**Background**

A joint purchasing body for municipal housing and schools looks after several thousand lawns with too few gardeners. It wants to tender for a robotic lawn mower that steers by RTK satellite positioning, so that no boundary wire has to be buried. Tenants and children use these lawns. One caretaker moves mowers between sites by van. The tender covers 2,000 mowers a year for five years.

**Goals**

- Cut at least 220 mm wide and leave the clippings on the lawn. The cutting height is set without tools from 30 to 55 mm.
- Mow for 3.75 h on one charge and travel at 0.4 m/s or more.
- Work on slopes of 40%, and keep all wheels on the ground when any one wheel stands 60 mm out of the plane of the others.
- Take RTK corrections over the mobile network, without a base station on site.
- Cutting parts last a month of daily mowing.
- One person can carry the mower with both hands away from the blade.

**Constraints**

- At most 700 mm long, 520 mm wide and 370 mm high, to fit the van racks, and at most 18 kg.
- It stays outdoors all season and is hosed clean. Housings with electrics meet IP45.
- EN 50636-2-107 applies. The blade stops within 2 s when the mower is lifted or its stop control is pressed. The mower avoids obstacles and reacts if it touches one.
- It charges at docks that are already installed. Each has two sprung contacts, 212 mm apart and 140 mm above the ground, on arms 40 mm long and 20 mm high, and gives 29.4 V at up to 8 A.
- Manufacturing cost is at most €1,200 without the dock, with tooling spread over the five years.

The designer's answer:

**What the slope, the bumps and the children ask**

I take 16.7 kg as the working mass. On a 40% slope the pull is 16.7 × 9.81 × 0.371 = 61 N. At a wheel radius of 128 mm that is 7.8 N m, or 3.9 N m for each of two driven wheels. Even with all the weight on those wheels, the tyres need a friction of 0.40.

At 0.5 m/s the mower carries 0.5 × 16.7 × 0.5² = 2 J into whatever it hits. The blade has to be guarded, braked and hard to reach at every cutting height.

**A mower that twists in the middle**

A rigid four-wheeled chassis lifts a wheel on uneven ground. A rocking caster axle would cure that, but the deck would then follow the rear wheels only. I split the mower instead. The rear unit carries drives, battery and main board. The front section carries casters, cutter and antenna, and rolls against the rear by 12° each way. With casters 324 mm apart, that allows 324 × sin 12° = 67 mm at one caster, and more at a drive wheel.

Four driven wheels would climb better, but they need two more gearmotors and motor bridges. At €1,200 I take two driven wheels and two casters.

The joint is a stainless tube, 30 mm outside and 22 inside, in two plastic bushes. Carried by the rear grip, the front section (an estimated 7.4 kg, 185 mm ahead of the joint) puts 13 N m on it. I design for 15 N m. At the tube's O-ring groove, 27 mm across, that gives 15,000 / 1,080 = 14 MPa. The tub's wall is the softer part, so lips in the rear cover hold its rim. The looms pass through the bore.

**Drives across the axle**

Two 50 W brushless gearmotors lie opposed on one line, which leaves room behind them for the battery. Each gives 7 N m rated and 14 N m peak against the 3.9 N m needed. The 150:1 reduction turns about 5,600 rpm into 37 rpm, or 0.5 m/s.

With 80 N at the tread, 26 mm outside the ball bearing, and the needle bearing 13 mm further in, the ball bearing sees 80 × 39 / 13 = 240 N. On a 40% side slope, one wheel that held all 61 N sideways would add 61 × 128 / 13 = 600 N. A 6003, rated at 3.25 kN static, takes both easily. At peak torque the 13 mm hexagon, 16.6 mm long, presses on the moulded wheel disc with 14,000 / (16.6 × 7.5² / 2) = 30 MPa at its edges. Moist PA6-GF30 breaks at about 110 MPa, but 0.1 mm of play a side raises the edge pressure, so strength and wear from reversing are to be tested. The four flange screws share 14 N m at 32 mm radius, 109 N each. The tyres are solid rubber, so they can't puncture.

**A blade that rises inside a fixed deck**

If the whole deck rose, its edge would stand about 50 mm off the lawn at a 55 mm cut, high enough for a foot. I fix the deck and raise only motor and blade. A wall of 130 mm radius runs round the 250 mm blade and ends 4 mm below its lowest setting. The radial gap is 4.6 to 5 mm, and wider in the two rear corners, where the wall runs into the deck's back. Slots about 9 mm wide let grass in at the front. Beside the casters the wall is closed: a low arch there would let in more grass, but at cuts below 38 mm a child's hand could reach the blade through it.

Small pivoting knives draw less power but need frequent changing. I choose a one-piece star of 1.9 mm stainless spring steel with eight ground edges. It runs both ways, so each arm has a second edge in reserve. A frameless motor drives it directly at 2,500 rpm with 0.5 N m. Blade and rotor have an inertia of roughly 0.0013 kg m², so the same torque stops them in 0.0013 × 262 / 0.5 = 0.7 s.

A stepper with a Tr8 × 2 screw lifts the cutter along two 8 mm rods. It gives 100 N against a weight of about 13 N. The bushes are 35 mm apart and the screw is 26 mm from the rods, so the slide locks only above a friction of 35 / (2 × 26) = 0.67. The front section leans 4° nose down, so the blade's leading edge sets the cut: 25 to 65 mm.

**Feeling a lift and a touch**

Each caster stem drops 5 mm when the front is lifted and takes a magnet away from a Hall sensor. Lifted by the rear grip, the mower stays on its casters and the blade runs on, so the rear unit needs a lift sensor of its own, one that a 40% slope doesn't trip. Tilt alone would tell too late, since a 40% descent already leans the mower by 22°. How the rear unit feels its wheels leave the ground, wherever it is grasped, has to be worked out. The spring on each caster stem gives 3.0 N when the stem is in, because a stronger one would push out a caster that a steep climb unloads. For a caster meeting an edge I allow 60 N at its axle. That bends the 10 mm stem, hollow at its thread, by 60 × 61 / 85 = 43 MPa.

The bumper slides 8 mm on two shoulder screws against 12 to 20 N of spring. Stopping 2 J in 8 mm would take 250 N on average, so the bumper can't be the first defence. Four ultrasonic transducers slow the mower before contact.

**Energy from the existing dock**

The dock's 29.4 V fits seven lithium-ion cells in series. Four strings give 25.9 × 13.8 = 357 Wh, which lasts 5.1 h at an average draw of 70 W. Three would give 268 Wh, and 3.75 h takes 263 of them, which leaves nothing for heavy grass or for a pack that isn't quite full. The 28 cells lie in four nested rows of seven, 7.5 × 18.5 = 139 mm long and 18.5 × (1 + 3 × 0.866) = 67 mm across. So they fit a bay of 160 × 70 mm, with the protection board at one end. Two nickel-plated brass contacts sit at the dock's height and spacing. The carrying grip starts 27 mm above their centres, so the dock's arms pass under it.

**Antenna on top, water outside**

The antenna and the RTK receiver with its modem sit in a pod on the front section, above battery, boards and motors. Under the rear hood they would lie below screen and switches.

The frame under the pod is a closed room. The guide rods and the screws of deck and beam enter blind sockets, and the cutter and sonar plug in from outside through sealed connectors. A soft sponge gasket follows the cover where it bows between its screws. Where water can reach them, screws that pass a housing wall seal under their heads or end in cap nuts on sealing washers. A membrane vent evens out the pressure.

**Processes for 10,000 mowers**

A €25,000 mould adds €2.50 to a part over five years, so housings are injection moulded. Thermoformed shells would be cheaper to tool but have no bosses or sealing rims. Visible covers are ASA for sunlight, deck and fenders PP-GF30, and loaded parts such as beam and carrier PA6-GF30. Moulded walls need draft, and the bearing seats in beam and caster discs are bored afterwards.

Blade, forks and battery tray are laser-cut, which needs no press tool. Shafts and the blade motor's housing are turned; in the housing, stator and bearing seats share a set-up. Flat gaskets are die-cut. Motors, bearings, bushes, electronics modules and screws are bought.

**Building and servicing it**

Gearmotors and pivot housing go on the tub first. The front frame is wired and closed, then takes beam, bumper, cutter, deck, casters and blade. Its tube slides into the pivot housing and a circlip holds it. Battery, tray and main board follow, then the hood and the wheels.

The blade comes off with four screws from below. The hood comes off with four, and its cables have loops long enough to lift it before unplugging.

**Check against the brief**

- Size: met, 635 × 464 × 330 mm against 700 × 520 × 370. Mass: 16.7 kg reckoned against 18 kg, a margin too thin to count as met until a complete mower is weighed.
- Cut: height met, 25 to 65 mm against 30 to 55, set by motor without tools. With no collector, the clippings stay on the lawn. The blade sweeps 250 mm, but whether it cuts 220 mm wide with the guard closed beside the casters is to be tested.
- Speed: met, 0.5 m/s against 0.4.
- Running time: the draw is to be tested. Over 3.75 h a full pack allows an average of 357 / 3.75 = 95 W. The charging diodes keep it from filling; at nine tenths it still allows 86 W, against the 70 W that I reckon with. The blade motor alone can draw more in heavy grass.
- Slope: torque is met. Grip on wet grass is to be tested. Downhill the casters take weight off the driven wheels, so the friction needed there exceeds 0.40 and has to be worked out.
- Uneven ground: missed in local holes. The joint allows 67 mm, but the deck's side edges stand only 27 mm above the lawn and rest on it once a caster drops about 30 mm into a hole. The guard's front edge, 21 mm up, will touch broad humps. A rigid guard low enough for a 30 mm cut can't clear a 60 mm hole, so I ask the buyer: can holes deeper than about 30 mm be filled?
- RTK reception, IP45, blade life and obstacle avoidance: to be tested. The receiver's LTE modem fetches the corrections, but its antenna isn't in the model yet.
- Touch: felt only at the front bumper. Tyres and fenders stand 18 mm further out on each side, and the rear has no touch sensor; both need a way to feel contact.
- Season outdoors: not shown. The clamp rings' screws are blackened steel and must become stainless. The gearmotors' flanges and noses are bare steel outside the tub and need a rustproof coating.
- EN 50636-2-107 and the 2 s stop: missed when only the rear is lifted, otherwise to be tested; braking alone takes about 0.7 s.
- Carrying: grip provided at the rear, away from the blade; its strength is to be tested.
- Dock: met in position. The diodes in the charging path keep the pack a little under 29.4 V, so the charge it reaches is to be tested, as is docking accuracy.
- Cost: not costed; parts, assembly and moulds must be priced against €1,200 before release. Two-wheel drive, moulded structural parts and laser-cut sheet serve it.

Three weak spots remain. Beside the casters the closed guard bends the grass down before the blade meets it; how well the grass there is cut is to be tested. The plastic frame and deck may resonate near 2,000 and 2,600 rpm, close to blade speed; this is an estimate to be tested with an unbalanced blade. Unless it proves wrong, frame and deck must be stiffened or the blade's 2,500 rpm changed. On a steep climb the casters carry little, so the lift sensors have a thin margin against false alarms. The pack sits behind the axle and its fourth string narrows that margin further, so the climb is to be tested.

The model that follows still lacks the rear lift sensor, touch sensing at the sides and rear, the modem's antenna and full rust protection. These hold up its release, as do the costing and the buyer's answer on the holes.

design.py (build123d, millimetres) builds the pieces and their assembly, and ends with product, the parts list, where each made piece names the folder of its shop programs. Its other words: bodies: what moves as one, the first standing still; joins: how the copies of a body hold; joints: a tree, each at 0 in the pose drawn; after: joints that move first; holds_by: the pair that keeps a setting, or hand, or load; lifted: off the floor for this move; stops: copies that meet at the end of a range; couples: gears, screws, belts and cables; rolls: how it runs on the floor; springs: their two ends; cables: drawn only; order: each copy with the way it comes from, and how far; show: about six seconds of the product at work; along: threaded on before the wire is fixed; yearly: how many are made in a year; spec: the ratings, loads, sizes and flows of such a product; drives: what moves each axis; tools: tool points with their payload; unit: two parts of one bought reducer or screw. Part 1 of 5:

FILE: design.py
"""Articulated robotic lawn mower with an RTK pod. x is the mower's left, y its rear; the origin is on the lawn under the rear axle."""

import functools
import math

from build123d import *


# A plan lists corners (x, y, radius) up the +x side of an outline that is symmetric about x = 0.
# A section or profile lists the corners of a whole outline, anticlockwise.

# ---- Axes
AXLE_Z = 128
TRACK = 394
LEAN = 4  # the front section leans nose down; its pieces are sized square to that lean
PIVOT_Z = 192  # body joint
ROLL = 12  # each way
BLADE_Y, BLADE_Z = -200, 68  # set to cut 45 high
LIFT = 20  # each way, for a cut of 25 to 65
CASTER_X, CASTER_Y, CASTER_R, TRAIL = 162, -342, 44, 25
CASTER_DROP = 5
BUMPER_TRAVEL = 8
STOP_TRAVEL = 3
HINGE_Y, HINGE_Z = -50, 269.5
LID_SWING = 115  # until it leans on the pod
GEAR_RATIO = 150
FRONT = Rot(LEAN, 0, 0)

# ---- Thread-forming screws by diameter: pilot hole, clearance hole, boss
PILOT = {2.9: 2.3, 3.5: 2.7, 4.2: 3.3}
CLEAR = {2.9: 3.3, 3.5: 3.9, 4.2: 4.6}
BOSS = {2.9: 7, 3.5: 8, 4.2: 9}
PRESS, SLIP = 0.008, 0.04  # on a shaft's diameter
SEAT_6001, SLIDING_6001, SEAT_608 = 27.98, 28.02, 21.98  # N7, G7 and N7 bearing seats
SEAT_STOCK = 0.3  # a side, left in a moulded seat for boring

# ---- Rear cover
REAR_PLAN = [(60, -60.5, 30), (105, -73, 12), (157, -73, 14), (157, 112, 30)]
REAR_PROFILE = [(-95, 100, 0), (130, 100, 0), (130, 228, 0), (48, 270, 60), (-6, 278, 60), (-41, 275, 125), (-95, 245, 0)]
REAR_SKIRT_Z, REAR_WALL, REAR_DRAFT, REAR_EDGE = 167, 3, 1.5, 8
CROWN_Y, CROWN_Z, CROWN_R = 2, 138, 140  # the arch that console, strips and lid follow
CROWN_HALF = 85.5
CONSOLE_HALF, CONSOLE_T, CONSOLE_END = 82, 3, 84
OPENING_PLAN = [(60, -37, 8), (60, 76, 8)]  # under the console
PIVOT_NOTCH = [(37, 160, 0), (33, 217, 10)]
COVER_SCREWS = [(124, -40, 246), (124, 78, 232)]  # x, y, top of the tub's tower
STRIP_X, STRIP_WIDTH, STRIP_T, STRIP_ARC = 78, 12, 3, (-27, 33)
STRIP_SCREWS = (-23, 6, 29)  # degrees along the arch
FENDER_SCREW_Y, FENDER_SCREW_Z = 13, 250
SEALING_WASHER_T = 2  # under the cap nuts of strips and fenders
GRIP_PLAN, GRIP_TOP_Z, GRIP_EDGE = [(144, 85, 0), (144, 136, 16)], 205, 10  # to carry the mower by; it spans the back from corner to corner
GRIP_WALL, GRIP_WEB_X, GRIP_WEB_T = 4, 56, 2.6  # a web stands each side of the hand
RIM_LIP_GAP, RIM_LIP_Z, RIM_LIP_LEAD = 1.6, 215, 4  # lips inside the tub's rim take the body joint's moment into the cover
FRONT_LIP_T, BACK_LIP_T, BACK_LIP_HALF = 2.6, 1.6, 90
LIP_WEB_XS, LIP_WEB_T = (12, 24, 36, 48, 60), 1.6  # they tie the front lips to the skirt

# ---- Console, lid and stop button
BLOCK_PLAN, BLOCK_Z, BLOCK_WALL = [(71.5, -65, 4), (71.5, -43, 2)], (254, 272.5), 2.5
KNUCKLE_X, KNUCKLE_R, KNUCKLE_PLAY, HINGE_PIN, HINGE_PIN_L = (46, 66), 4, 0.4, 3, 28
BUTTON_Y, BUTTON_R, BUTTON_TOP, BUTTON_SKIRT = -11, 22, 285, 277
BUTTON_WELL_R, BUTTON_WELL_Z = 31.5, 272
DIMPLE_RINGS, DIMPLES, DIMPLE_D = (26.5, 29.3), 48, 1.6
SWITCH_D, PLUNGER_D = 22, 14
SCREEN_SIZE, SCREEN_ANGLE, SCREEN_R = (82, 42, 4), 20, 131
RAIN_SENSOR_Y, RAIN_CABLE_Y, RAIN_CABLE_D, RAIN_HOLE_D, RAIN_BUSH_Z = -52, -49, 3, 10, 257  # the hole passes the lead's plug
MAIN_SWITCH_X, MAIN_SWITCH_Z, MAIN_SWITCH_D, MAIN_SWITCH_PANEL, MAIN_SWITCH_TRAVEL = -47, 277.7, 12, 3.2, 1.5  # under the lid
CATCH_X, CATCH_ANGLE, CATCH_MAGNET = 54, 30, (8, 1)  # two pairs of magnets keep the lid shut
LID_PLAN = [(69, -42.4, 3), (69, 86, 14)]
LID_R, LID_T, LID_BORDER = 142, 2.8, 6
LID_SEAMS, LID_CUSHION = (-42, -10, 20, 50, 80), 2
LID_NOTCH_R, LID_NOTCH_FLARE = 32.5, 5
LID_PLATE_PLAN = [(38, 51, 2), (38, 66, 2)]

# ---- Fenders
FENDER_X, FENDER_R, FENDER_CROWN, FENDER_T, FENDER_EDGE = (156.5, 232), 144, 1.6, 4, 2.5
FENDER_ARC, FENDER_CORNER = (-24, 68), 20
FENDER_TILT = sum(FENDER_ARC) / 2
FENDER_RIB = [(150, -21, 0), (221, -5.5, 5), (221, 7.5, 5), (150, 15, 0)]
FENDER_RIB_PROFILE = [(154.4, 255, 0), (230, 255, 0), (230, 271, 0), (154.4, 280.5, 11)]
FENDER_FLANGE_Z, FENDER_FLANGE_HALF = 242, 20

# ---- Rear tub
TUB_FLOOR_Z, TUB_RIM_Z, TUB_WALL, TUB_INSET = 87.5, 224, 4, 6.2
TUB_PROFILE = [(-80, 110, 0), (-32, TUB_FLOOR_Z, 10), (-32 + 200, TUB_FLOOR_Z - 1, 0), (168, 300, 0), (-80, 300, 0)]
TOWER_BORE = 10
PAD_BORE, PAD_RING, PAD_CIRCLE, PAD_DEPTH, FLANGE_D, FLANGE_T, GASKET_T = 42.4, 50, 64, 15, 76, 4, 1
GASKET_SHEET, PAD_SHEET = 1.2, 3  # rubber and foam, before they are squeezed
DRIVE_PAD_X, PIVOT_PAD_Y, PAD_PILOT_DEPTH = 159, -51, 11.6
STOP_X, STOP_Y, STOP_PAD_T, STOP_HALF, STOP_GUSSET = 51, -56, 3, 7, 18
BATTERY_SIZE, BATTERY_Y, BATTERY_PAD = (160, 70, 70), 61, 2
CRADLE_H, CRADLE_PLAY = 14, 0.4
PAD_PLAN = [(70, -26, 5), (70, 26, 5)]
TRAY_SCREWS, TRAY_Z = [(88, 35), (88, 87)], 165.5
TRAY_SIZE, TRAY_T, TRAY_LIP = (200, 72), 1.9, 14
BOARD_PLAN, BOARD_T, BOARD_GAP = [(100, -60, 4), (100, 36, 4)], 1.6, 5  # about the pack's middle
CONTACT_X, CONTACT_Z, CONTACT_D, CONTACT_H, CONTACT_STUD, CONTACT_SEAL_T = 106, 140, 22, 4, 17, 1

# ---- Drive wheels, about their own axle; z runs outward from the middle of the tread
TYRE_HALF, LUG_H, LUGS, WHEEL_TURNS = 35, 3.5, 22, (-5, 85)
TREAD_R = AXLE_Z - LUG_H
TYRE_KEY_D, TYRE_KEY_TOP = 5, 7.2  # keys on the disc drive the tyre's bead
POCKET_PLAN = [(9, 3.5, 8), (15.5, 41, 0)]
TYRE_SECTION = [(96, 8), (101.5, 8), (101.5, 4.6), (109, 4.6), (112.5, 9, 4), (113, TYRE_HALF, 3), (TREAD_R, TYRE_HALF)]  # a solid T; disc and ring squeeze its bead and neck by 0.4 a side
RING_SECTION = [(73, 3), (76.5, 3), (80, 7.6), (102, 7.6), (103.5, 4.2), (107.9, 4.2), (108, 6), (103.5, 11), (78, 11)]
RING_SCREW_R, RING_SCREWS, RING_SEAT_Z = 89, 8, 6.5
DISC_FACE_Z, DISC_T, DISC_SEAT_R, DISC_BACK_Z = 3, 3.5, 95.8, -11
HUB_D, HUB_FACE_Z, HEXAGON = 22, 6, 13
HUB_RIM_R, CAP_D, CAP_TOP_Z, CAP_WALL = 35, 53, 18.5, 2.5
CAP_BEAD, BARBS, BARB_HALF, BARB_Z = 0.7, 4, 4, (6.1, 9)  # the cap snaps over barbs on the disc

# ---- Front cover and frame, square to the lean
FRONT_PLAN = [(50, -405, 25), (78, -389, 25), (212, -364, 25), (212, -289, 30), (88, -289, 76), (88, -62, 20)]
FRONT_TOP_Z, FRONT_SEAM_Z, FRONT_WALL, FRONT_EDGE = 223, 211, 2.5, 5
PANEL_INSET, PANEL_T, PANEL_SINK, PANEL_END_Y, PANEL_NOTCH_Y = 6.5, 1.5, 1.3, -73, -334
SPINE_PLAN = [(57, -374, 36), (64, -65, 16)]
SPINE_TOP_Z, SPINE_DRAFT, SPINE_EDGE = 246, 9, 5
SPINE_PROFILE = [(-400, 200, 0), (-40, 200, 0), (-40, SPINE_TOP_Z, 0), (-250, SPINE_TOP_Z, 300), (-400, 232, 0)]
BADGE_PLAN = [(0, -35, 150), (43, -30, 11), (30, 29, 14), (0, 35, 70)]
BADGE_SEAT, BADGE_T = Pos(0, -308, 244) * Rot(7.5, 0, 0), 1.5
FRAME_FLOOR_Z, FRAME_RIM_Z, FRAME_WALL, FRAME_INSET = 171, 217, 3, 2.8
FRAME_SCREWS, FRAME_TOWER_Z = [(72, -90), (72, -205), (192, -320), (104, -364)], 203
FRAME_GASKET_H, FRAME_GASKET_LEG = 4, (3.2, 4)  # free height over the rim; the leg inside the rim, thick and deep
BEAM_SCREWS = [(110, -308), (62, -372), (36, -308)]
DECK_POSTS, DECK_POST_BORE = [(50, -118), (44, -262)], 9
PILOT_COLLAR_H, PILOT_COLLAR_T, PILOT_PLAY = 4, 2.6, 0.2  # under the frame, for the deck's front posts and the beam's front towers
SADDLE_X, SADDLE_YS, SADDLE_T, SADDLE_GAP = 24, (-78, -104), 3.5, 0.4
SENSOR_BOARD_PLAN = [(36, -397.5, 3), (36, -352, 2), (172, -352, 3), (172, -318, 3)]
SENSOR_SCREWS, SENSOR_BOARD_Z = [(140, -335), (22, -372)], 178
MOTOR_SOCKET_AT, MOTOR_SOCKET_D, SONAR_SOCKET_Z, SONAR_SOCKET_D = (46, -146), 16, 198, 12  # sealed sockets in the floor and in the nose
VENT, HOME_SWITCH = (-30, -135), (-36, BLADE_Y)

# ---- Body joint, along the leaning y axis
TUBE_D, TUBE_BORE, TUBE_COLLAR_D = 30, 22, 36
TUBE_FRONT_Y, TUBE_SEAT_Y, TUBE_REAR_Y = -114, -63, 8
PIVOT_FACE_Y, PIVOT_LENGTH, PIVOT_SLEEVE_D, PIVOT_BUSH_D = PIVOT_PAD_Y - GASKET_T - FLANGE_T, 56, 42, 34
TUBE_RING_YS, TUBE_RING_GROOVE = (-66, -45), (27, 2.65)
TUBE_PEG_Y, TUBE_PEG_D = sum(SADDLE_YS) / 2, 4
TUBE_COLLAR_Y, TUBE_CLIP_Y = PIVOT_FACE_Y - 2.1, PIVOT_FACE_Y + PIVOT_LENGTH + 3.1

# ---- Pod
POD_PLAN = [(67, -252, 22), (67, -59, 22)]
POD_CONE_FOOT = [(51, -232, 20), (51, -68, 20)]
POD_CONE_TOP = [(44, -216, 19), (44, -81, 19)]
POD_SKIRT_Z, POD_SHOULDER_Z, POD_CONE_Z, POD_TOP_Z, POD_WALL = 280, 309, 315, 332, 2.5
POD_INSERT_PLAN, POD_CUSHIONS, POD_INSERT_SINK = [(39, -210, 16), (39, -87, 16)], 4, 1
POD_GROOVE_D, POD_GROOVE_PITCH = 2.6, (10, 11.5)
POD_PLAQUE = [(-204, 280, 0), (-85, 280, 0), (-86, 301, 3), (-146, 308, 260), (-203, 301, 3)]
COLLAR_PLAN, COLLAR_WALL, COLLAR_RIBS = [(52, -229, 50), (52, -72, 20)], 2.4, 6
POD_FLANGE_Z = 281
POD_SEAL_PLANS, POD_SEAL_SHEET, POD_SEAL_T = ([(48.5, -75, 46), (48.5, 74, 16)], [(42.5, -69, 40), (42.5, 68, 10)]), 1.5, 1  # about the antenna; foam, free and squeezed
POD_SCREWS, POD_TOWER_Z = [(28, -195), (28, -105)], 305
POD_FEET, POD_CABLE_Y = [(13, -212), (30, -87)], -88
ANTENNA_Y, ANTENNA_Z, ANTENNA_D, ANTENNA_SCREW_R = -150, 294, 90, 40
RECEIVER_SIZE, RECEIVER_Z, RECEIVER_SCREWS = (52, 56), 258, [(21, -173), (21, -127)]

# ---- Deck and shroud
DECK_PLAN = [(0, -394, 600), (93, -384, 4), (80, -340, 50), (125, -277, 50), (209, -260, 12), (215, -195, 300), (209, -132, 10), (149, -122, 14), (139, -92, 60), (110, -67, 40)]
DECK_TOP_Z, DECK_WALL, DECK_DRAFT, DECK_EDGE = 128, 4, 1.2, 3
DECK_HEM = [(-420, 53, 0), (-270, 53, 0), (-140, 37, 0), (-110, 37, 0), (-100, 43, 0), (-40, 43, 0)]
DECK_TOP = [(-40, DECK_TOP_Z, 0), (-284, DECK_TOP_Z, 30), (-420, 75, 0)]
COMB_PITCH, COMB_TOOTH, COMB_ARCHES, COMB_ARCH_Z = 35, 8, 5, 80
SIDE_ARCHES, SIDE_ARCH_Z = [(-244, -215), (-205, -180), (-171, -149)], 74
CASTER_BAY = [(60, 20, 0), (206, 20, 0), (205, 62, 0), (198, 62, 0), (197, 101, 9), (60, 101, 0)]
DECK_FOOT = [(203.5, -141, 1), (214, -141, 1), (213, -123, 2), (203.5, -123, 2)]
WELL_PLAN, WELL_Z = [(70, -281, 24), (70, -100, 24)], 102
DRAIN_XS, DRAIN_Y, DRAIN_D = (-24, 0, 24), -273.5, 8  # at the well's low end
GUARD_R, GUARD_T, GUARD_Z, GUARD_DRAFT = 130, 3.2, BLADE_Z - LIFT - 4, 0.55  # the wall round the blade ends 4 below its lowest setting
GUARD_PLAN = [(GUARD_R, -GUARD_R, GUARD_R - 1), (GUARD_R, 54, GUARD_R - 1), (40, 144, 0)]  # about the blade; it runs into the deck's back wall
GUARD_SLOTS, GUARD_SLOT_PITCH, GUARD_SLOT_WIDTH = 5, 9, 9  # behind the comb they let grass in, but no finger
DECK_HOLE_D, DECK_HOLE_PITCH, DECK_HOLE_COLUMN, DECK_HOLE_ROWS = 6, 8.6, 7.5, (13, 12, 10, 9, 7)
DECK_HOLE_X, DECK_HOLE_Y, DECK_HOLE_ARC = 202, -192, 430
NOSE_HOLE_X, NOSE_HOLE_Y, NOSE_HOLE_ROWS, NOSE_HOLE_COUNT = 69, -379, 3, 4  # in the slope over the comb
SHROUD_Y, SHROUD_TOP_Z, SHROUD_WALL, SHROUD_ENDS = -177, 169.5, 3, (-274, -69)
SHROUD_SECTION = [(-20, 100, 0), (190, 100, 0), (190, 112, 0), (152, 132.5, 14), (147, SHROUD_TOP_Z, 9), (-20, SHROUD_TOP_Z, 0)]
SHROUD_RINGS = [(133, 7.6), (123, 7), (114, 6.5), (106, 6), (98.5, 5.5), (91.5, 5), (85, 4.5)]  # radius, hole
SHROUD_PITCH, SLOT_R, SLOT_WIDTH, SLOT_Z = 4.8, 139.5, 6, 146
SHROUD_BAY_HALF, SHROUD_SCREWS, SHROUD_POST_Z = 72, [(82, -112), (84, -262)], 153

# ---- Wheel gearmotors; z runs outward from the seat of the flange
GEARBOX_D, GEARBOX_NOSE, GEARBOX_BACK, DRIVE_BACK = 42, 24, -60, -124
OUTPUT_D, OUTPUT_SEAL_Z, OUTPUT_BEARING_Z, OUTPUT_NEEDLE_Z, PLANETS_Z = 17, 17, 6, -8, (-50, -10)

# ---- Cutter; heights count from the blade's underside
BLADE_D, BLADE_T, BLADE_PILOT, BLADE_CIRCLE = 250, 1.9, 20, 35
BLADE_TIP, BLADE_ARM, BLADE_ROOT_R, BLADE_BEVEL, BLADE_EDGE_R = 8, 22, 28, 25, 70
BLADE_HUB_D, BLADE_HUB_TOP, SET_SCREW_Z = 50, 14, 7.5
SPINDLE_END_D, SPINDLE_D, SPINDLE_FLAT, SPINDLE_COLLAR_D = 10, 12, 1, 16
MOTOR_D, MOTOR_FOOT, MOTOR_TOP, MOTOR_CAP_TOP, MOTOR_CIRCLE = 75, 11, 60, 70, 67.5
SEAL_Z, LOW_BEARING_Z, STATOR_Z, HIGH_BEARING_Z = 16, 25, 39, 58
STATOR_D, STATOR_BORE, STACK, ROTOR_BORE, END_WINDING = 60, 43, 10, 33, 4.5
MOTOR_CABLE_Z, MOTOR_CABLE_D, MOTOR_CABLE_R, MOTOR_BUSH_D, CABLE_BUSH_L = 65, 6, 24, 8, 7
MOTOR_SPIGOT_Z, MOTOR_CHAMFER, WAVE_WASHER_H = 56.5, 1.4, 1.4  # the chamfer holds an O-ring 60 x 1
CARRIER_PLAN, CARRIER_T, CARRIER_WINDOW = [(15, -67, 10), (62, -35, 9), (62, -18, 9), (22, 42, 24)], 3.5, 44
CARRIER_RIM_Z, CARRIER_RIB, CARRIER_CROSS_Y = (61, 80), 2.7, -34
SLEEVE_Z, SLEEVE_D, BUSH_D = (59, 102), 16, 10  # the bushes' centres lie 35 apart, and the lead screw 26 from the rods
ROD_X, ROD_Y, ROD_D, ROD_L, ROD_Z, ROD_FLOAT = 52, -26, 8, 100, 99, 0.4
SCREW_Y, LEAD, NUT_CIRCLE, NUT_BARREL = -52, 2, 16, 10.2
STEPPER_SIDE, STEPPER_L, STEPPER_HOLES, STEPPER_PILOT, LEAD_SCREW_L = 42.3, 34, 31, 22, 68  # NEMA 17
WIPER_D, WIPER_BORE, WIPER_T, WIPER_CIRCLE = 93.5, 74.4, 2, 84.4

# ---- Beam and casters, upright; a caster's y counts from its swivel
BEAM_PLAN = [(50, -416, 25), (78, -400, 25), (212, -375, 25), (212, -300, 30)]  # only its ends show
BEAM_STEP_Y, BEAM_STEP = -368, 0.8  # where the bumper's cheeks pass
BEAM_NOTCH_HALF = 13  # in its back, for the guide screws' heads
BEAM_FLOOR_Z, BEAM_WALL, BEAM_TOWER_BORE = 128, 4, 12
STEM_D, STEM_SPIGOT_D, STEM_COLLAR_D, STEM_BEARING_ZS, STEM_TOP_Z = 10, 10, 13.5, (106, 126), 146
STEM_BUSH, STEM_MAGNET = (STEM_D, 12, 9, 16, 1), (6, 6)  # the stem slides in plastic bushes in its bearings: bore, outside, length, flange, its thickness
STEM_SPRING_D, STEM_SPRING_WIRE, STEM_SPRING_COILS, STEM_SPRING_FREE = 15.5, 0.8, 3, 16  # pushes a lifted caster down, but not one that a steep climb unloads
FORK_T, FORK_TOP_Z, FORK_HALF, FORK_SPLAY, FORK_KNEE_Z, FORK_BEND_R = 3.42, 97, 31, 10, 60, 4
FORK_TOP_SPAN, FORK_KNEE_SPAN = (-21, 19), (-7, 29)
FORK_THIGH = [(7, -13, 18), (22, -8, 25), (20, 21, 22)]  # down the slope, y, radius: two corners in front, one behind
FORK_FOOT = [(2, 48, 14), (2, 30, 5), (52, 33, 5), (52, 48, 5), (36, 52, 16)]  # y, z, radius
CASTER_HALF, CASTER_CROWN, CASTER_RIM_R, CASTER_FACE, CASTER_WALL, CASTER_SCREW_R = 22.5, 2.5, 38.5, 26, 2.5, 29
AXLE_D, AXLE_COLLAR_D, AXLE_BEARING_Z = 8, 11.5, 15
CASTER_STRETCH = 0.9  # the tyre's radius is moulded so much under the rim's
HOOP_HALF, HOOP_FRONT, HOOP_Z, HOOP_WEB, HOOP_LIP, HOOP_CORNER = 43, -57, (31, 40), 3, 2.2, 20
HOOP_SCREWS = [(-15, -6), (20, -3)]  # from the axle: y, z
HOOP_EAR = [(-24, -13, 0), (5, -19, 14), (21, -10, 20), (37, -7, 3), (37, 2, 3), (19, 5, 16), (4, 15, 12), (-14, 4, 20), (-24, -3, 0)]
HOOP_EAR_HALF, HOOP_EAR_T, HOOP_EAR_RIM = 45, 4, 1.8
HOOP_TAB = [(20, 38.5, 0), (13, 49, 4)]

# ---- Bumper
BUMPER_HIGH_PLAN = [(0, -519, 740), (209, -467, 18), (212.5, -340, 0)]
BUMPER_LOW_PLAN = [(0, -494, 1100), (205, -462, 18), (209.5, -340, 0)]
BUMPER_Z, BUMPER_WALL, BUMPER_SEAM_Z = (95, 205), 3, 224.2
BUMPER_FACE = [(118, 103, 14), (145, 133, 14), (240, 133, 0), (240, 240, 0)]
BUMPER_BACK = [(52, -434, 10), (80, -418, 10), (200, -394, 10), (207, -383, 0), (240, -383, 0), (240, -300, 0)]
BUMPER_FLOOR_END = -452
SONAR_Z, SONAR_D, SONAR_CORNER, SONAR_MIDDLE = 176, 22, (181, -473.5, 14), (20, -485, 25)  # x, y, degrees outward
RECESS_SIZE, RECESS_RIM = (104, 26), 1.2
SONAR_DISH_D, SONAR_SINK = 24.6, 3.5  # the corner transducers lie sunk
BUMPER_CAP_PLAN = [(54, -411, 25), (82, -391, 25), (214, -364, 6), (212, -453, 19), (0, -506, 740)][::-1]
BUMPER_CAP_WALL, BUMPER_BEAD, BUMPER_CAP_TOP = 2.5, 2.5, Pos(0, -475, 241) * Rot(4, 0, 0)
BUMPER_CAP_SCREWS = [(62, -422), (160, -396)]
GUIDE_X, GUIDE_Z_BUMPER, GUIDE_HEAD_Y, GUIDE_SLEEVE_Y, GUIDE_L, GUIDE_D = 86, 132, -314, -424, 150, 10  # each guide bears in the beam's front and back wall, 110 apart
GUIDE_FRONT_SLOT, GUIDE_REAR_SLOT, GUIDE_SEAT_RIM = (11.4, 10.3), (19, 10.3), 3.2  # wide and high, so that a blow on one corner swings the bumper
INSERT_D, INSERT_L = 9.7, 12.7  # the hole of a melt-in insert M8
BUFFER_X, BUFFER_ZS, BUFFER_SIZE = 42, (120, SONAR_Z), (12, 10)  # rubber stops against beam and frame, the upper ones where a wall meets the bumper
BUMPER_MAGNET, BUMPER_MAGNET_AT = (12, 6), (22, -426.5, 155)
SPRING_D, SPRING_WIRE, SPRING_COILS, SPRING_FREE, SPRING_CUP = 14, 1, 8, 52, 8
SONAR_BOX_Y, SONAR_BOX_Z, SONAR_BOX_SCREW_X, SONAR_BOX_SIZE = -466, 128, 18, (46, 30, 10)

# ---- Plugs on the boards: kind, x, y. On the main board only the two wheel motors share a kind
PLUG_SIZES = {"XT60": (15.5, 8, 20), "XT30": (10.2, 5.2, 16), **{f"MiniFit{ways}": (2.1 * ways + 1.2, 9.6, 20) for ways in (8, 10)},
              **{f"XH{ways}": (2.5 * ways + 2.4, 5.8, 10) for ways in (2, 4, 5)}, **{f"PH{ways}": (2 * ways + 1.9, 4.5, 8) for ways in range(2, 7)}}
POWER_PINS = {"XT60": (4.5, 7.2), "XT30": (2.7, 5)}  # hole, pitch
MAIN_PLUGS = {"battery": ("XT60", -84, 8), "charger": ("XT30", -70, 30), "thermistor": ("PH2", -93, 17), "left drive": ("MiniFit10", 64, -27), "right drive": ("MiniFit10", -36, -27), "blade": ("MiniFit8", 14, -27),
              "lift": ("XH4", 89, 10), "sensors": ("PH6", 68, 30), "pod": ("PH4", 50, 30), "screen": ("PH5", 14, 30), "stop": ("XH5", -22, 30), "rain": ("PH3", 32, 30), "main switch": ("XH2", -50.5, 30)}
SENSOR_PLUGS = {"loom": ("XH4", 22, -326), "sonar": ("XH4", 0, -345), "home": ("XH4", -36, -326)}


# ================================================================ Outlines and features


def slope(degrees):
    return math.tan(math.radians(degrees))


def both(spots):
    """Each spot on the left and on the right."""
    return [(side * x, *rest) for x, *rest in spots for side in (1, -1)]


def around(radius, count, start=0):
    return [(radius * math.cos(a), radius * math.sin(a)) for a in (math.radians(start + k * 360 / count) for k in range(count))]


def rounded(corners, inset=0.0, least=1.0):
    """The face inside corners (x, y, radius) that run anticlockwise, moved in by inset; no round corner gets tighter than least."""
    ends = []
    for k, (x, y, *radius) in enumerate(corners):
        here = Vector(x, y)
        come, go = (here - Vector(*corners[k - 1][:2])).normalized(), (Vector(*corners[(k + 1) % len(corners)][:2]) - here).normalized()
        turn = math.atan2(come.cross(go).Z, come.dot(go))
        left, inward = math.copysign(1, turn), Vector(-come.Y - go.Y, come.X + go.X)
        here += inward * (inset / (1 + come.dot(go)))
        r = max(radius[0] - left * inset, least) if radius and radius[0] else 0
        reach = r * math.tan(abs(turn) / 2)
        ends.append((here - come * reach, here + inward.normalized() * (left * r * (1 / math.cos(turn / 2) - 1)), here + go * reach, r))
    edges = []
    for k, (start, middle, end, r) in enumerate(ends):
        edges += [Edge.make_three_point_arc(start, middle, end)] if r else []
        edges.append(Edge.make_line(end, ends[(k + 1) % len(ends)][0]))
    return Face(Wire(edges))


def whole(plan):
    return [*plan, *((-x, y, r) for x, y, r in reversed(plan) if x)]


def outline(plan, inset=0.0, least=1.0):
    return rounded(whole(plan), inset, least)


def lofted(levels, on=Plane.XY, low=0.0, high=0.0):
    """A solid through levels (face, height above the plane), with its lowest and highest edge rounded."""
    with BuildPart() as body:
        for face, height in levels:
            with BuildSketch(on.offset(height)):
                add(face)
        loft(ruled=True)
        for radius, end in ((low, 0), (high, -1)):
            if radius > 0:
                fillet(body.edges().group_by(Axis(on.origin, on.z_dir))[end], radius)
    return body.part


def tapered(plan, z0, z1, inset0=0.0, inset1=0.0, low=0.0, high=0.0, least=1.0, on=Plane.XY):
    return lofted([(outline(plan, inset0, least), z0), (outline(plan, inset1, least), z1)], on, low, high)


def across(profile, inset=0.0, x0=-300.0, x1=300.0, on=Plane.YZ):
    """A side view run straight through."""
    with BuildPart() as body:
        with BuildSketch(on.offset(x0)):
            add(rounded(profile, inset))
        extrude(amount=x1 - x0, dir=on.z_dir)
    return body.part


def revolved(section, inset=0.0):
    """A section (radius, z) turned about Z."""
    with BuildPart() as body:
        with BuildSketch(Plane.XZ):
            add(rounded(section, inset))
            Rectangle(1000, 1000, align=(Align.MAX, Align.CENTER), mode=Mode.SUBTRACT)
        revolve(axis=Axis.Z)
    return body.part


def peg(x, y, root, tip, d, draft=1.0):
    """An upright boss or core pin, d across at its tip and wider toward its root."""
    on = Plane((x, y, root), x_dir=(1, 0, 0), z_dir=(0, 0, math.copysign(1, tip - root)))
    length = abs(tip - root)
    return Solid.make_cone(d / 2 + length * slope(draft), d / 2, length, on) if draft else Solid.make_cylinder(d / 2, length, on)


def pin(x, y, z0, z1, d):
    return peg(x, y, z0, z1, d, 0)


def pilot(x, y, mouth, end, screw):
    """The drafted core pin of a hole for a thread-forming screw."""
    return peg(x, y, mouth, end, PILOT[screw] + 0.1 - 2 * abs(end - mouth) * slope(0.55), 0.55)


def ring(inside, outside, z0, z1):
    return revolved([(inside / 2, z0), (outside / 2, z0), (outside / 2, z1), (inside / 2, z1)])


def tapped(d, drill, thread, depth, face):
    """A blind threaded hole down from a face, with the drill's point."""
    return revolved([(0, face - depth - 0.3 * drill), (drill / 2, face - depth), (drill / 2, face - thread), (d / 2, face - thread), (d / 2, face), (0, face)])


def drilled(d, depth):
    """A blind hole down from z = 0, with the drill's point."""
    return revolved([(0, -depth - 0.3 * d), (d / 2, -depth), (d / 2, 0), (0, 0)])


def block(x0, x1, y0, y1, z0, z1):
    return Solid.make_box(abs(x1 - x0), abs(y1 - y0), abs(z1 - z0), Plane((min(x0, x1), min(y0, y1), min(z0, z1))))


def rib(x0, x1, y0, y1, root, tip, draft=0.7):
    """An upright rib of that size at its tip."""
    plan = [((abs(x1 - x0)) / 2, min(y0, y1), 0), (abs(x1 - x0) / 2, max(y0, y1), 0)]
    return Pos((x0 + x1) / 2, 0, 0) * tapered(plan, root, tip, -abs(tip - root) * slope(draft), 0)


def below(place):
    """All that lies under the XY plane of a place."""
    return place * block(-600, 600, -700, 700, -500, 0)


def facing(point, way):
    """The place at a point whose z axis looks that way."""
    way = Vector(*way).normalized()
    return Plane(point, x_dir=(0, 0, 1) if abs(way.X) == 1 else Vector(1, 0, 0) - way * way.X, z_dir=way).location


def arch(radius, x0, x1):
    """A drum about the axis of the rear cover's crown."""
    return Solid.make_cylinder(radius, x1 - x0, Plane((x0, CROWN_Y, CROWN_Z), x_dir=(0, 0, -1), z_dir=(1, 0, 0)))


def on_arch(x, angle, radius):
    """The place on that drum, so many degrees behind its top, looking outward."""
    return Pos(x, CROWN_Y, CROWN_Z) * Rot(-angle, 0, 0) * Pos(0, 0, radius)


def in_front(x, y, z):
    """Where a point of the leaning front section lies."""
    return (FRONT * Pos(x, y, z)).position


ALONG_Y = Plane.XZ  # sketches seen from the front; heights on it count toward -y


# ================================================================ Rear unit


def rear_inset(z):
    """How far the rear cover's wall has leant in at that height."""
    return (z - REAR_SKIRT_Z) * slope(REAR_DRAFT)


@functools.cache
def rear_cover_form(depth):
    """The rear cover's outside, or the surface so deep under it."""
    foot = REAR_SKIRT_Z - bool(depth)
    with BuildPart() as form:
        add(tapered(REAR_PLAN, foot, 290, depth + rear_inset(foot), depth + rear_inset(290)))
        add(across(REAR_PROFILE, depth), mode=Mode.INTERSECT)
        fillet([e for e in form.edges() if e.bounding_box().min.Z > TUB_RIM_Z], REAR_EDGE - depth)
    return form.part


def strip_holes():
    return [on_arch(side * STRIP_X, angle, CROWN_R) for side in (1, -1) for angle in STRIP_SCREWS]


def fender_holes(side):
    return [facing((0, y, FENDER_SCREW_Z), (side, 0, 0)) for y in (-FENDER_SCREW_Y, FENDER_SCREW_Y)]


FENDER_NUT_X = REAR_PLAN[2][0] - REAR_WALL - rear_inset(FENDER_SCREW_Z) - 1.1
FENDER_HEAD_X = REAR_PLAN[2][0] - rear_inset(FENDER_FLANGE_Z) + 3.35
LEDGE_R = CROWN_R - CONSOLE_T


def rim_lip(x0, x1, skirt_y, thick, web_xs=()):
    """With the skirt it forms a groove that holds the tub's wall, and squeezes the gasket on it."""
    inward = -math.copysign(1, skirt_y)
    face = skirt_y + inward * (TUB_INSET + TUB_WALL + RIM_LIP_GAP)
    with BuildPart() as lip:
        add(rib(x0, x1, face, face + inward * thick, 275, RIM_LIP_Z, 0.55))
        foot = lip.faces().sort_by(Axis.Z)[0]
        chamfer(foot.edges().sort_by(Axis.Y, reverse=inward < 0)[0], thick / 2, RIM_LIP_LEAD, reference=foot)
        for x in web_xs:
            add(rib(x - LIP_WEB_T / 2, x + LIP_WEB_T / 2, skirt_y, face + inward, 275, TUB_RIM_Z + 3, 0.55))
    return lip.part


@functools.cache
def rear_cover_blank():
    with BuildPart() as band:  # the arched band that carries the strips
        add(tapered([(CROWN_HALF, -90, 0), (CROWN_HALF, 100, 0)], 230, 290, -1, 1))
        add(arch(CROWN_R, -100, 100), mode=Mode.INTERSECT)
        add(tapered(REAR_PLAN, 230, 290, rear_inset(230) + 0.4, rear_inset(290) + 0.4), mode=Mode.INTERSECT)
    with BuildPart() as ledge:  # sunk for the console
        add(tapered([(CONSOLE_HALF + 0.3, -90, 0), (CONSOLE_HALF + 0.3, CONSOLE_END + 0.5, 3)], 230, 290, 0.5, -0.5))
        add(arch(LEDGE_R, -100, 100), mode=Mode.SUBTRACT)
    with BuildPart() as under_ledge:
        add(tapered([(CROWN_HALF + 1, -90, 0), (CROWN_HALF + 1, CONSOLE_END + 4, 3)], 230, 290, 0.5, -0.5))
        add(arch(LEDGE_R - REAR_WALL, -100, 100), mode=Mode.SUBTRACT)
    with BuildPart() as room:
        add(rear_cover_form(REAR_WALL))
        add(under_ledge.part, mode=Mode.SUBTRACT)
        add([peg(x, y, 290, z, BOSS[4.2], 0.7) for x, y, z in both(COVER_SCREWS)], mode=Mode.SUBTRACT)
        add([rib(side * FENDER_NUT_X, side * 160, -21, 21, 290, FENDER_SCREW_Z - 7, 0.55) for side in (1, -1)], mode=Mode.SUBTRACT)  # seats of the fenders' nuts
        add(peg(0, RAIN_CABLE_Y, 270, RAIN_BUSH_Z, RAIN_HOLE_D + 4), mode=Mode.SUBTRACT)
        for side in (1, -1):  # the rain sensor's lead passes between them
            add(rim_lip(side * (LIP_WEB_XS[0] - LIP_WEB_T), side * (LIP_WEB_XS[-1] + LIP_WEB_T), REAR_PLAN[0][1], FRONT_LIP_T, [side * x for x in LIP_WEB_XS]), mode=Mode.SUBTRACT)
        add(rim_lip(-BACK_LIP_HALF, BACK_LIP_HALF, REAR_PLAN[3][1], BACK_LIP_T), mode=Mode.SUBTRACT)
    with BuildPart() as grip:  # open below, for the fingers
        add(tapered(GRIP_PLAN, REAR_SKIRT_Z, GRIP_TOP_Z, 0, 1, high=GRIP_EDGE))
        with BuildPart(mode=Mode.SUBTRACT):
            add(tapered(GRIP_PLAN, REAR_SKIRT_Z - 1, GRIP_TOP_Z - GRIP_WALL, GRIP_WALL, GRIP_WALL + 1, high=GRIP_EDGE - GRIP_WALL))
            add(tapered(REAR_PLAN, REAR_SKIRT_Z - 1, GRIP_TOP_Z, -0.1, -0.5), mode=Mode.SUBTRACT)
            add([rib(x - GRIP_WEB_T / 2, x + GRIP_WEB_T / 2, GRIP_PLAN[0][1], GRIP_PLAN[1][1], GRIP_TOP_Z, REAR_SKIRT_Z - 1, 0.55) for x in (GRIP_WEB_X, -GRIP_WEB_X)], mode=Mode.SUBTRACT)
    with BuildPart() as cover:
        add([rear_cover_form(0), band.part, grip.part])
        add([block(-CROWN_HALF + 0.7, CROWN_HALF - 0.7, -62, 0, 255, 290) - arch(CROWN_R, -100, 100), ledge.part, room.part], mode=Mode.SUBTRACT)
        add([tapered(OPENING_PLAN, 230, 290, -1, 1), pin(0, RAIN_CABLE_Y, 250, 280, RAIN_HOLE_D)], mode=Mode.SUBTRACT)
        add(across(whole(PIVOT_NOTCH), 0, 40, 70, ALONG_Y), mode=Mode.SUBTRACT)
        add([pilot(x, y, z, z + 30, 4.2) & rear_cover_form(REAR_WALL - 0.5) for x, y, z in both(COVER_SCREWS)], mode=Mode.SUBTRACT)
    return cover.part


def make_rear_cover():
    with BuildPart() as cover:
        add(rear_cover_blank())
        add([place * pin(0, 0, -12, 5, 3.4) for place in strip_holes()], mode=Mode.SUBTRACT)
        add([place * pin(0, 0, FENDER_NUT_X - 2, 170, 4.5) for side in (1, -1) for place in fender_holes(side)], mode=Mode.SUBTRACT)
    return cover.part


SCREEN_SEAT = on_arch(0, SCREEN_ANGLE, SCREEN_R)


def screen_pocket(grow):
    """The console's pocket for the touchscreen, or the surface so far outside it."""
    half, reach, at = SCREEN_SIZE[0] / 2 + 2, SCREEN_SIZE[1] / 2 + 2, SCREEN_SEAT.position
    with BuildPart() as pocket:
        add(tapered([(half, at.Y - reach + 1, 3), (half, at.Y + reach + 1, 3)], 240, 290, 0.4 - grow, -0.6 - grow))
        add(below(SCREEN_SEAT * Pos(0, 0, -grow)), mode=Mode.SUBTRACT)
    return pocket.part


def knuckle_slots():
    """Their front flares, so that the open lid doesn't lever on its hinge."""
    front = HINGE_Y - KNUCKLE_R - 0.8
    side_view = across([(front + 0.1, 259), (HINGE_Y + 12, 259), (HINGE_Y + 12, 280), (front - 11, 280), (front, HINGE_Z - 1.5)])
    return [rib(side * (KNUCKLE_X[0] - KNUCKLE_PLAY + 0.1), side * (KNUCKLE_X[1] + KNUCKLE_PLAY - 0.1), HINGE_Y - 20, HINGE_Y + 9, 290, 260, 0.55) & side_view for side in (1, -1)]


def hinge_pin_hole(side, d):
    return facing((side * (KNUCKLE_X[0] - 3), HINGE_Y, HINGE_Z), (side, 0, 0)) * pin(0, 0, 0, 29.5, d)


@functools.cache
def console_blank():
    lip_y = BLOCK_PLAN[0][1] + BLOCK_WALL + 0.3
    with BuildPart() as seat:  # the part of the cover that the console lies on
        add(tapered([(100, lip_y, 0), (100, 120, 0)], 230, 290, -0.6, 0.6))
        add(arch(LEDGE_R, -110, 110), mode=Mode.INTERSECT)
    with BuildPart() as shell:
        add(tapered([(CONSOLE_HALF - 0.8, -61, 1), (CONSOLE_HALF - 0.8, CONSOLE_END - 0.8, 3)], 235, 290, -0.5, 0.5))
        add(arch(CROWN_R, -100, 100), mode=Mode.INTERSECT)
        add(tapered(BLOCK_PLAN, *BLOCK_Z, 0, 0.4, high=1.5))  # hinge block
        add(seat.part, mode=Mode.SUBTRACT)
        hollow = [(BLOCK_PLAN[0][0] - BLOCK_WALL, lip_y + 0.2, 1), (BLOCK_PLAN[0][0] - BLOCK_WALL, HINGE_Y - 9, 1), (KNUCKLE_X[0] - 4.5, HINGE_Y - 9, 1), (KNUCKLE_X[0] - 4.5, HINGE_Y + 4.5, 1)]
        add(tapered(hollow, BLOCK_Z[0], BLOCK_Z[1] - BLOCK_WALL, 0, 0.3, least=0.6), mode=Mode.SUBTRACT)
    with BuildPart() as sunk:
        add([screen_pocket(BLOCK_WALL), peg(0, BUTTON_Y, 290, BUTTON_WELL_Z - BLOCK_WALL, 2 * (BUTTON_WELL_R + BLOCK_WALL), 2)])
        add(arch(CROWN_R - 1, -100, 100), mode=Mode.INTERSECT)
    with BuildPart() as console:
        add([shell.part, sunk.part, pin(MAIN_SWITCH_X, CROWN_Y, MAIN_SWITCH_Z - MAIN_SWITCH_PANEL, MAIN_SWITCH_Z - 1, MAIN_SWITCH_D + 5)])
        add([pin(MAIN_SWITCH_X, CROWN_Y, MAIN_SWITCH_Z, 280, MAIN_SWITCH_D + 3), peg(MAIN_SWITCH_X, CROWN_Y, 280, MAIN_SWITCH_Z - MAIN_SWITCH_PANEL, MAIN_SWITCH_D + 0.2, 0.55)], mode=Mode.SUBTRACT)
        add([screen_pocket(0), peg(0, BUTTON_Y, 290, BUTTON_WELL_Z, 2 * BUTTON_WELL_R, 2)], mode=Mode.SUBTRACT)
        add(knuckle_slots(), mode=Mode.SUBTRACT)
        add([pin(0, BUTTON_Y, 260, 280, SWITCH_D + 0.3), pin(0, SCREEN_SEAT.position.Y, 245, 275, 14)], mode=Mode.SUBTRACT)
        add([pin(x, BUTTON_Y + y, BUTTON_WELL_Z - 0.8, BUTTON_WELL_Z + 1, DIMPLE_D) for r in DIMPLE_RINGS for x, y in around(r, DIMPLES)], mode=Mode.SUBTRACT)
    return console.part


def make_console():
    with BuildPart() as console:
        add(console_blank())
        add([hinge_pin_hole(side, HINGE_PIN - 0.05) for side in (1, -1)], mode=Mode.SUBTRACT)
        add([place * pin(0, 0, -12, 5, 3.4) for place in strip_holes()], mode=Mode.SUBTRACT)
    return console.part


def strip_blank():
    front, back = (on_arch(0, angle, CROWN_R).position.Y for angle in STRIP_ARC)
    with BuildPart() as strip:
        with BuildSketch(Plane(on_arch(0, STRIP_ARC[0] - 3, CROWN_R) * Rot(90, 0, 0))):
            add(outline([(STRIP_WIDTH / 2, 0, 0), (STRIP_WIDTH / 2 - 0.4, STRIP_T, 1.5)]))
        revolve(axis=Axis((0, CROWN_Y, CROWN_Z), (-1, 0, 0)), revolution_arc=STRIP_ARC[1] - STRIP_ARC[0] + 6)
        add(tapered([(10, front, 0), (10, back, 0)], 250, 290, 0, 2), mode=Mode.INTERSECT)
    return strip.part


def make_strip():
    with BuildPart() as strip:
        add(strip_blank())
        with Locations([on_arch(0, angle, CROWN_R + STRIP_T) for angle in STRIP_SCREWS]):
            CounterSinkHole(3.4 / 2, 7 / 2, 2 * STRIP_T, 90)
    return strip.part


def lid_plate_seat(grow):
    with BuildPart() as seat:
        add(tapered(LID_PLATE_PLAN, 265, 285, 0, 0.4) if not grow else tapered(LID_PLATE_PLAN, 265, 285, -grow, -grow - 0.4))
        add(arch(LID_R + LID_T - 0.2, -50, 50), mode=Mode.SUBTRACT)
    return seat.part


@functools.cache
def lid_shell():
    half, top = LID_PLAN[0][0], LID_R + LID_T
    seams = [math.degrees(math.asin((y - CROWN_Y) / top)) for y in LID_SEAMS]
    side_view = lambda angle, radius: (on_arch(0, angle, radius).position.Y, on_arch(0, angle, radius).position.Z)
    with BuildPart() as cushions:
        with BuildSketch(Plane.YZ):
            with BuildLine():
                for a, b in zip(seams, seams[1:]):
                    ThreePointArc(side_view(a, top - 0.2), side_view((a + b) / 2, top + LID_CUSHION), side_view(b, top - 0.2))
                Polyline(side_view(seams[-1], top - 0.2), (CROWN_Y, CROWN_Z), side_view(seams[0], top - 0.2))
            make_face()
        extrude(amount=half - LID_BORDER, both=True)
        with BuildSketch(Plane.XZ.offset(-CROWN_Y)):  # the cushions roll off toward the borders
            add(outline([(half - LID_BORDER, CROWN_Z, 0), (half - LID_BORDER, CROWN_Z + top - 1, 0), (half - LID_BORDER - 6, CROWN_Z + top + LID_CUSHION + 0.5, 0)]))
        revolve(axis=Axis((0, CROWN_Y, CROWN_Z), (1, 0, 0)), mode=Mode.INTERSECT)
    with BuildPart() as borders:
        with BuildSketch(Plane.XZ.offset(-CROWN_Y)):
            with Locations([(side * (half - LID_BORDER / 2 - 0.5), CROWN_Z + top - 0.6) for side in (1, -1)]):
                Circle(2.2 + 0.1)
        revolve(axis=Axis((0, CROWN_Y, CROWN_Z), (1, 0, 0)))
    with BuildPart() as shell:
        add([arch(top, -80, 80), cushions.part, borders.part])
        add(arch(LID_R, -90, 90), mode=Mode.SUBTRACT)
        add(tapered(LID_PLAN, 240, 295, -0.6, 0.6), mode=Mode.INTERSECT)
    return shell.part

def make_lid():
    notch = [(LID_NOTCH_R, -90, 0), (LID_NOTCH_R, BUTTON_Y + LID_NOTCH_R, LID_NOTCH_R - 0.5)]
    with BuildPart() as lid:
        add(lid_shell())
        add(tapered(notch, 266, 288, LID_NOTCH_FLARE, -LID_NOTCH_FLARE) & block(-80, 80, -80, 80, 266, 290), mode=Mode.SUBTRACT)
        add(lid_plate_seat(0.2), mode=Mode.SUBTRACT)
        for side in (1, -1):
            with BuildSketch(Plane.YZ.offset(side * sum(KNUCKLE_X) / 2)):
                with Locations((HINGE_Y, HINGE_Z)):
                    Circle(KNUCKLE_R)
                Polygon((HINGE_Y, HINGE_Z), (HINGE_Y + 9, HINGE_Z + 4), (HINGE_Y + 9, HINGE_Z + 6.8), (HINGE_Y - 0.8, HINGE_Z + KNUCKLE_R - 0.1), align=None)
            extrude(amount=(KNUCKLE_X[1] - KNUCKLE_X[0]) / 2, both=True)
        add([hinge_pin_hole(side, HINGE_PIN + 0.2) for side in (1, -1)], mode=Mode.SUBTRACT)
    return lid.part


def make_lid_plate():
    with BuildPart() as plate:
        add(lid_plate_seat(0))
        add(arch(LID_R + LID_T + LID_CUSHION - 0.2, -60, 60), mode=Mode.INTERSECT)
    return plate.part


BUTTON_H = BUTTON_TOP - BUTTON_SKIRT
BUTTON_SECTION = [(-5, BUTTON_H - 2.5, 0), (PLUNGER_D / 2 + 0.03, BUTTON_H - 2.5, 0), (PLUNGER_D / 2 + 0.08, 1, 0), (PLUNGER_D / 2 + 0.4, 0.5, 0), (PLUNGER_D / 2 + 1.8, 0.5, 0), (PLUNGER_D / 2 + 2, BUTTON_H - 2.5, 0),
                  (BUTTON_R - 2.4, BUTTON_H - 2.8, 1), (BUTTON_R - 2.2, 0, 0), (BUTTON_R, 0, 0), (BUTTON_R - 0.3, BUTTON_H - 0.5, 2.5), (PLUNGER_D / 2, BUTTON_H, 60), (-5, BUTTON_H, 0)]


def make_stop_button():
    with BuildPart() as button:
        add(revolved(BUTTON_SECTION))
    return button.part


def fender_drum(radius, edge=0.0):
    """All that lies inside the fender's crowned surface of that radius: running on past its sides, or rounded off at them."""
    middle, half, past = sum(FENDER_X) / 2, (FENDER_X[1] - FENDER_X[0]) / 2, -0.7 if edge else 12
    reach, foot = half + past, half + past + radius * slope(15)
    top, rim = AXLE_Z - radius, AXLE_Z - radius + FENDER_CROWN * (reach / half) ** 2
    with BuildPart() as drum:
        with BuildSketch(Plane.XZ) as section:
            with BuildLine():
                ThreePointArc((middle - reach, rim), (middle, top), (middle + reach, rim))
                Polyline((middle + reach, rim), (middle + foot, AXLE_Z), (middle - foot, AXLE_Z), (middle - reach, rim))
            make_face()
            if edge:
                fillet(section.vertices().sort_by(Axis.Y)[:2], edge)
        revolve(axis=Axis((0, 0, AXLE_Z), (1, 0, 0)))
    return drum.part


def fender_rib(depth):
    with BuildPart() as arm:
        add(lofted([(rounded(FENDER_RIB, depth - 2), 265), (rounded(FENDER_RIB, depth + 2.4), 275)]) if depth else lofted([(rounded(FENDER_RIB, -1.3), 265), (rounded(FENDER_RIB, 5.3, 0.5), 280)]))
        add(across(FENDER_RIB_PROFILE, depth, -40, 40, ALONG_Y), mode=Mode.INTERSECT)
        if not depth:
            fillet([e for e in arm.edges() if e.bounding_box().min.Z > 266 and e.bounding_box().size.X > 1], 1)
    return arm.part


@functools.cache
def fender_blank():
    view = Plane(Pos(0, 0, AXLE_Z) * Rot(-FENDER_TILT, 0, 0))
    reach = (FENDER_R - 1) * math.sin(math.radians(FENDER_ARC[1] - FENDER_TILT))
    edge = [(FENDER_X[0], -reach, FENDER_CORNER), (FENDER_X[1], -reach, FENDER_CORNER), (FENDER_X[1], reach, FENDER_CORNER), (FENDER_X[0], reach, FENDER_CORNER)]
    wall_x = lambda z: REAR_PLAN[2][0] - rear_inset(z)
    with BuildPart() as flange:
        add(across([(wall_x(FENDER_FLANGE_Z), FENDER_FLANGE_Z, 0), (wall_x(FENDER_FLANGE_Z) + 3.2, FENDER_FLANGE_Z, 0), (wall_x(FENDER_FLANGE_Z) + 3.55, 272, 0), (wall_x(272), 272, 0)], 0, -50, 50, ALONG_Y))
        add(across(whole([(FENDER_FLANGE_HALF, FENDER_FLANGE_Z, 4), (FENDER_FLANGE_HALF + 14, 273, 0)]), 0, 140, 170), mode=Mode.INTERSECT)
        add(fender_drum(FENDER_R - FENDER_EDGE), mode=Mode.INTERSECT)
    with BuildPart() as fender:
        add(fender_drum(FENDER_R, FENDER_EDGE))
        add(lofted([(rounded(edge, -0.6), 80), (rounded(edge, 0.6), 150)], view), mode=Mode.INTERSECT)
        add(fender_rib(0))
        add([fender_drum(FENDER_R - FENDER_T), fender_rib(3.6) - block(0, wall_x(FENDER_FLANGE_Z) + 3.8, -50, 50, 0, 300)], mode=Mode.SUBTRACT)
        add(flange.part)
    return fender.part


def make_left_fender():
    with BuildPart() as fender:
        add(fender_blank())
        with Locations([place * Pos(0, 0, FENDER_HEAD_X) for place in fender_holes(1)]):
            CounterSinkHole(4.5 / 2, 9.2 / 2, 2 * FENDER_T, 90)  # the heads lie flush, clear of the tyre
    return fender.part


def make_right_fender():
    with BuildPart() as fender:
        add(mirror(make_left_fender(), Plane.YZ, mode=Mode.PRIVATE))
    return fender.part


def tub_inset(z):
    return TUB_INSET + (TUB_RIM_Z - z) * slope(REAR_DRAFT)


def tub_plan(z, depth):
    return outline(REAR_PLAN, tub_inset(z) + depth, 8 - depth)


@functools.cache
def tub_form(depth):
    """The tub's outside, with its hollow screw towers, or the surface so deep under it."""
    floor, rim = TUB_FLOOR_Z + depth, TUB_RIM_Z + 40 * bool(depth)
    with BuildPart() as form:
        add(lofted([(tub_plan(floor, depth), floor), (tub_plan(rim, depth), rim)], low=6 - depth))
        add(across(TUB_PROFILE, depth), mode=Mode.INTERSECT)
        add([peg(x, y, TUB_FLOOR_Z - 1, z - TUB_WALL + depth, TOWER_BORE + 2 * depth, 0.6) for x, y, z in both(COVER_SCREWS)], mode=Mode.SUBTRACT)
    return form.part


DRIVE_PADS = [facing((side * DRIVE_PAD_X, 0, AXLE_Z), (side, 0, 0)) for side in (1, -1)]
PIVOT_PAD = FRONT * facing((0, PIVOT_PAD_Y, PIVOT_Z), (0, -1, 0))
FLANGE_SCREWS = around(PAD_CIRCLE / 2, 4, 45)
PIVOT_BOSS = facing(PIVOT_PAD.position, (0, -1, 0))
STOP_PADS = [FRONT * Pos(0, 0, PIVOT_Z) * Rot(0, side * ROLL, 0) * Pos(side * STOP_X, STOP_Y, FRAME_FLOOR_Z - PIVOT_Z - STOP_PAD_T) for side in (1, -1)]
CONTACTS = [facing((x, REAR_PLAN[3][1] - tub_inset(CONTACT_Z), CONTACT_Z), (0, 1, -slope(REAR_DRAFT))) for x in (CONTACT_X, -CONTACT_X)]


def flange_pad(lean=0):
    """A sealing ring and four bosses that stand out of the tub's wall; their face passes through the origin, at that lean."""
    with BuildPart() as pad:
        add(peg(0, 0, -PAD_DEPTH, 3, PAD_RING, 0.7))
        add([peg(x, y, -PAD_DEPTH, 3, BOSS[4.2], 0.7) for x, y in FLANGE_SCREWS])
        add([Rot(0, 0, 45 + 90 * k) * rib(PAD_RING / 2 - 2, PAD_CIRCLE / 2 - 3, -1.5, 1.5, -PAD_DEPTH, 3) for k in range(4)])
        add(below(Rot(lean, 0, 0)), mode=Mode.INTERSECT)
    return pad.part


def roll_ledge(side, place):
    """A shelf for the roll pad, on a gusset."""
    rolled = Pos(place.position) * Rot(0, side * ROLL, 0)
    with BuildPart() as gusset:
        add(rolled * facing((0, 0, 0), (0, -1, 0)) * rib(-1.6, 1.6, -STOP_GUSSET - 4, 0, -17, 5.8))
        add(rolled * across([(-6, 0), (-6, -3), (12, -STOP_GUSSET - 3), (18, -STOP_GUSSET - 3.1), (18, 0)], 0, -5, 5), mode=Mode.INTERSECT)
    with BuildPart() as ledge:
        add([rolled * facing((0, 0, 0), (0, -1, 0)) * rib(-STOP_HALF, STOP_HALF, -3, 3, -17, 6), gusset.part])
        add(below(place), mode=Mode.INTERSECT)
    return ledge.part


def post_cores(spots, floor, top):
    """What hollows tall posts from underneath."""
    return [peg(x, y, floor - 1, top - 15, 6.5) for x, y in spots]


@functools.cache
def tub_blank():
    floor = TUB_FLOOR_Z + TUB_WALL
    with BuildPart() as room:
        add(tub_form(TUB_WALL))
        add([peg(x, y, floor - 1, TRAY_Z, 11) for x, y in both(TRAY_SCREWS)], mode=Mode.SUBTRACT)
        end, reach = (size / 2 + CRADLE_PLAY for size in BATTERY_SIZE[:2])
        cradle = [(-70, 70, BATTERY_Y - reach - 2.2, BATTERY_Y - reach), *((side * end, side * (end + 2.2), BATTERY_Y - 16, BATTERY_Y + 16) for side in (1, -1)),
                  *((x - 1.1, x + 1.1, *span) for x in (-50, 0, 50) for span in ((-70, BATTERY_Y - reach - 1), (BATTERY_Y + reach, 110)))]
        add([rib(*box, floor - 1, floor + CRADLE_H) for box in cradle], mode=Mode.SUBTRACT)  # the battery's cradle
        add([rib(x - 0.9, x + 0.9, -70, -38, floor, TUB_RIM_Z - 12, 0.5) for x in (-38, 38)], mode=Mode.SUBTRACT)  # stiffen the wall at the body joint
    with BuildPart() as tub:
        add(tub_form(0))
        add([peg(x, y, TUB_RIM_Z - 1, z, TOWER_BORE + 2 * TUB_WALL, 0.6) for x, y, z in both(COVER_SCREWS)])
        add([*(place * flange_pad() for place in DRIVE_PADS), PIVOT_BOSS * flange_pad(LEAN)])
        add([roll_ledge(side, place) for side, place in zip((1, -1), STOP_PADS)])
        add(room.part, mode=Mode.SUBTRACT)
        add([peg(x, y, TUB_FLOOR_Z - 1, z - TUB_WALL, TOWER_BORE, 0.6) for x, y, z in both(COVER_SCREWS)], mode=Mode.SUBTRACT)
        add([pin(x, y, z - 5, z + 1, CLEAR[4.2]) for x, y, z in both(COVER_SCREWS)], mode=Mode.SUBTRACT)
        add(post_cores(both(TRAY_SCREWS), TUB_FLOOR_Z, TRAY_Z) + [pin(x, y, TRAY_Z - 13, TRAY_Z + 1, PILOT[3.5]) for x, y in both(TRAY_SCREWS)], mode=Mode.SUBTRACT)
        add([*(place * peg(0, 0, 1, -PAD_DEPTH - 3, PAD_BORE, 0.55) for place in DRIVE_PADS), PIVOT_BOSS * peg(0, 0.6, 3, -PAD_DEPTH - 3, PAD_BORE + 1, 0.55)], mode=Mode.SUBTRACT)
        add([place * pin(x, y, 1, -PAD_PILOT_DEPTH, PILOT[4.2]) for place in DRIVE_PADS for x, y in FLANGE_SCREWS], mode=Mode.SUBTRACT)
        add([facing((PIVOT_PAD * Pos(x, y, -PAD_PILOT_DEPTH / 2)).position, (0, -1, 0)) * peg(0, 0, 7, 0.1 - PAD_PILOT_DEPTH / 2, 2.1, 0.55) for x, y in FLANGE_SCREWS], mode=Mode.SUBTRACT)  # cored, then drilled at the lean
    return tub.part


def make_rear_tub():
    with BuildPart() as tub:
        add(tub_blank())
        add([place * pin(0, 0, -TUB_WALL - 2, 2, 6.5) for place in CONTACTS] + [PIVOT_PAD * Pos(x, y, 0.5) * drilled(PILOT[4.2], PAD_PILOT_DEPTH + 0.5) for x, y in FLANGE_SCREWS], mode=Mode.SUBTRACT)
    return tub.part
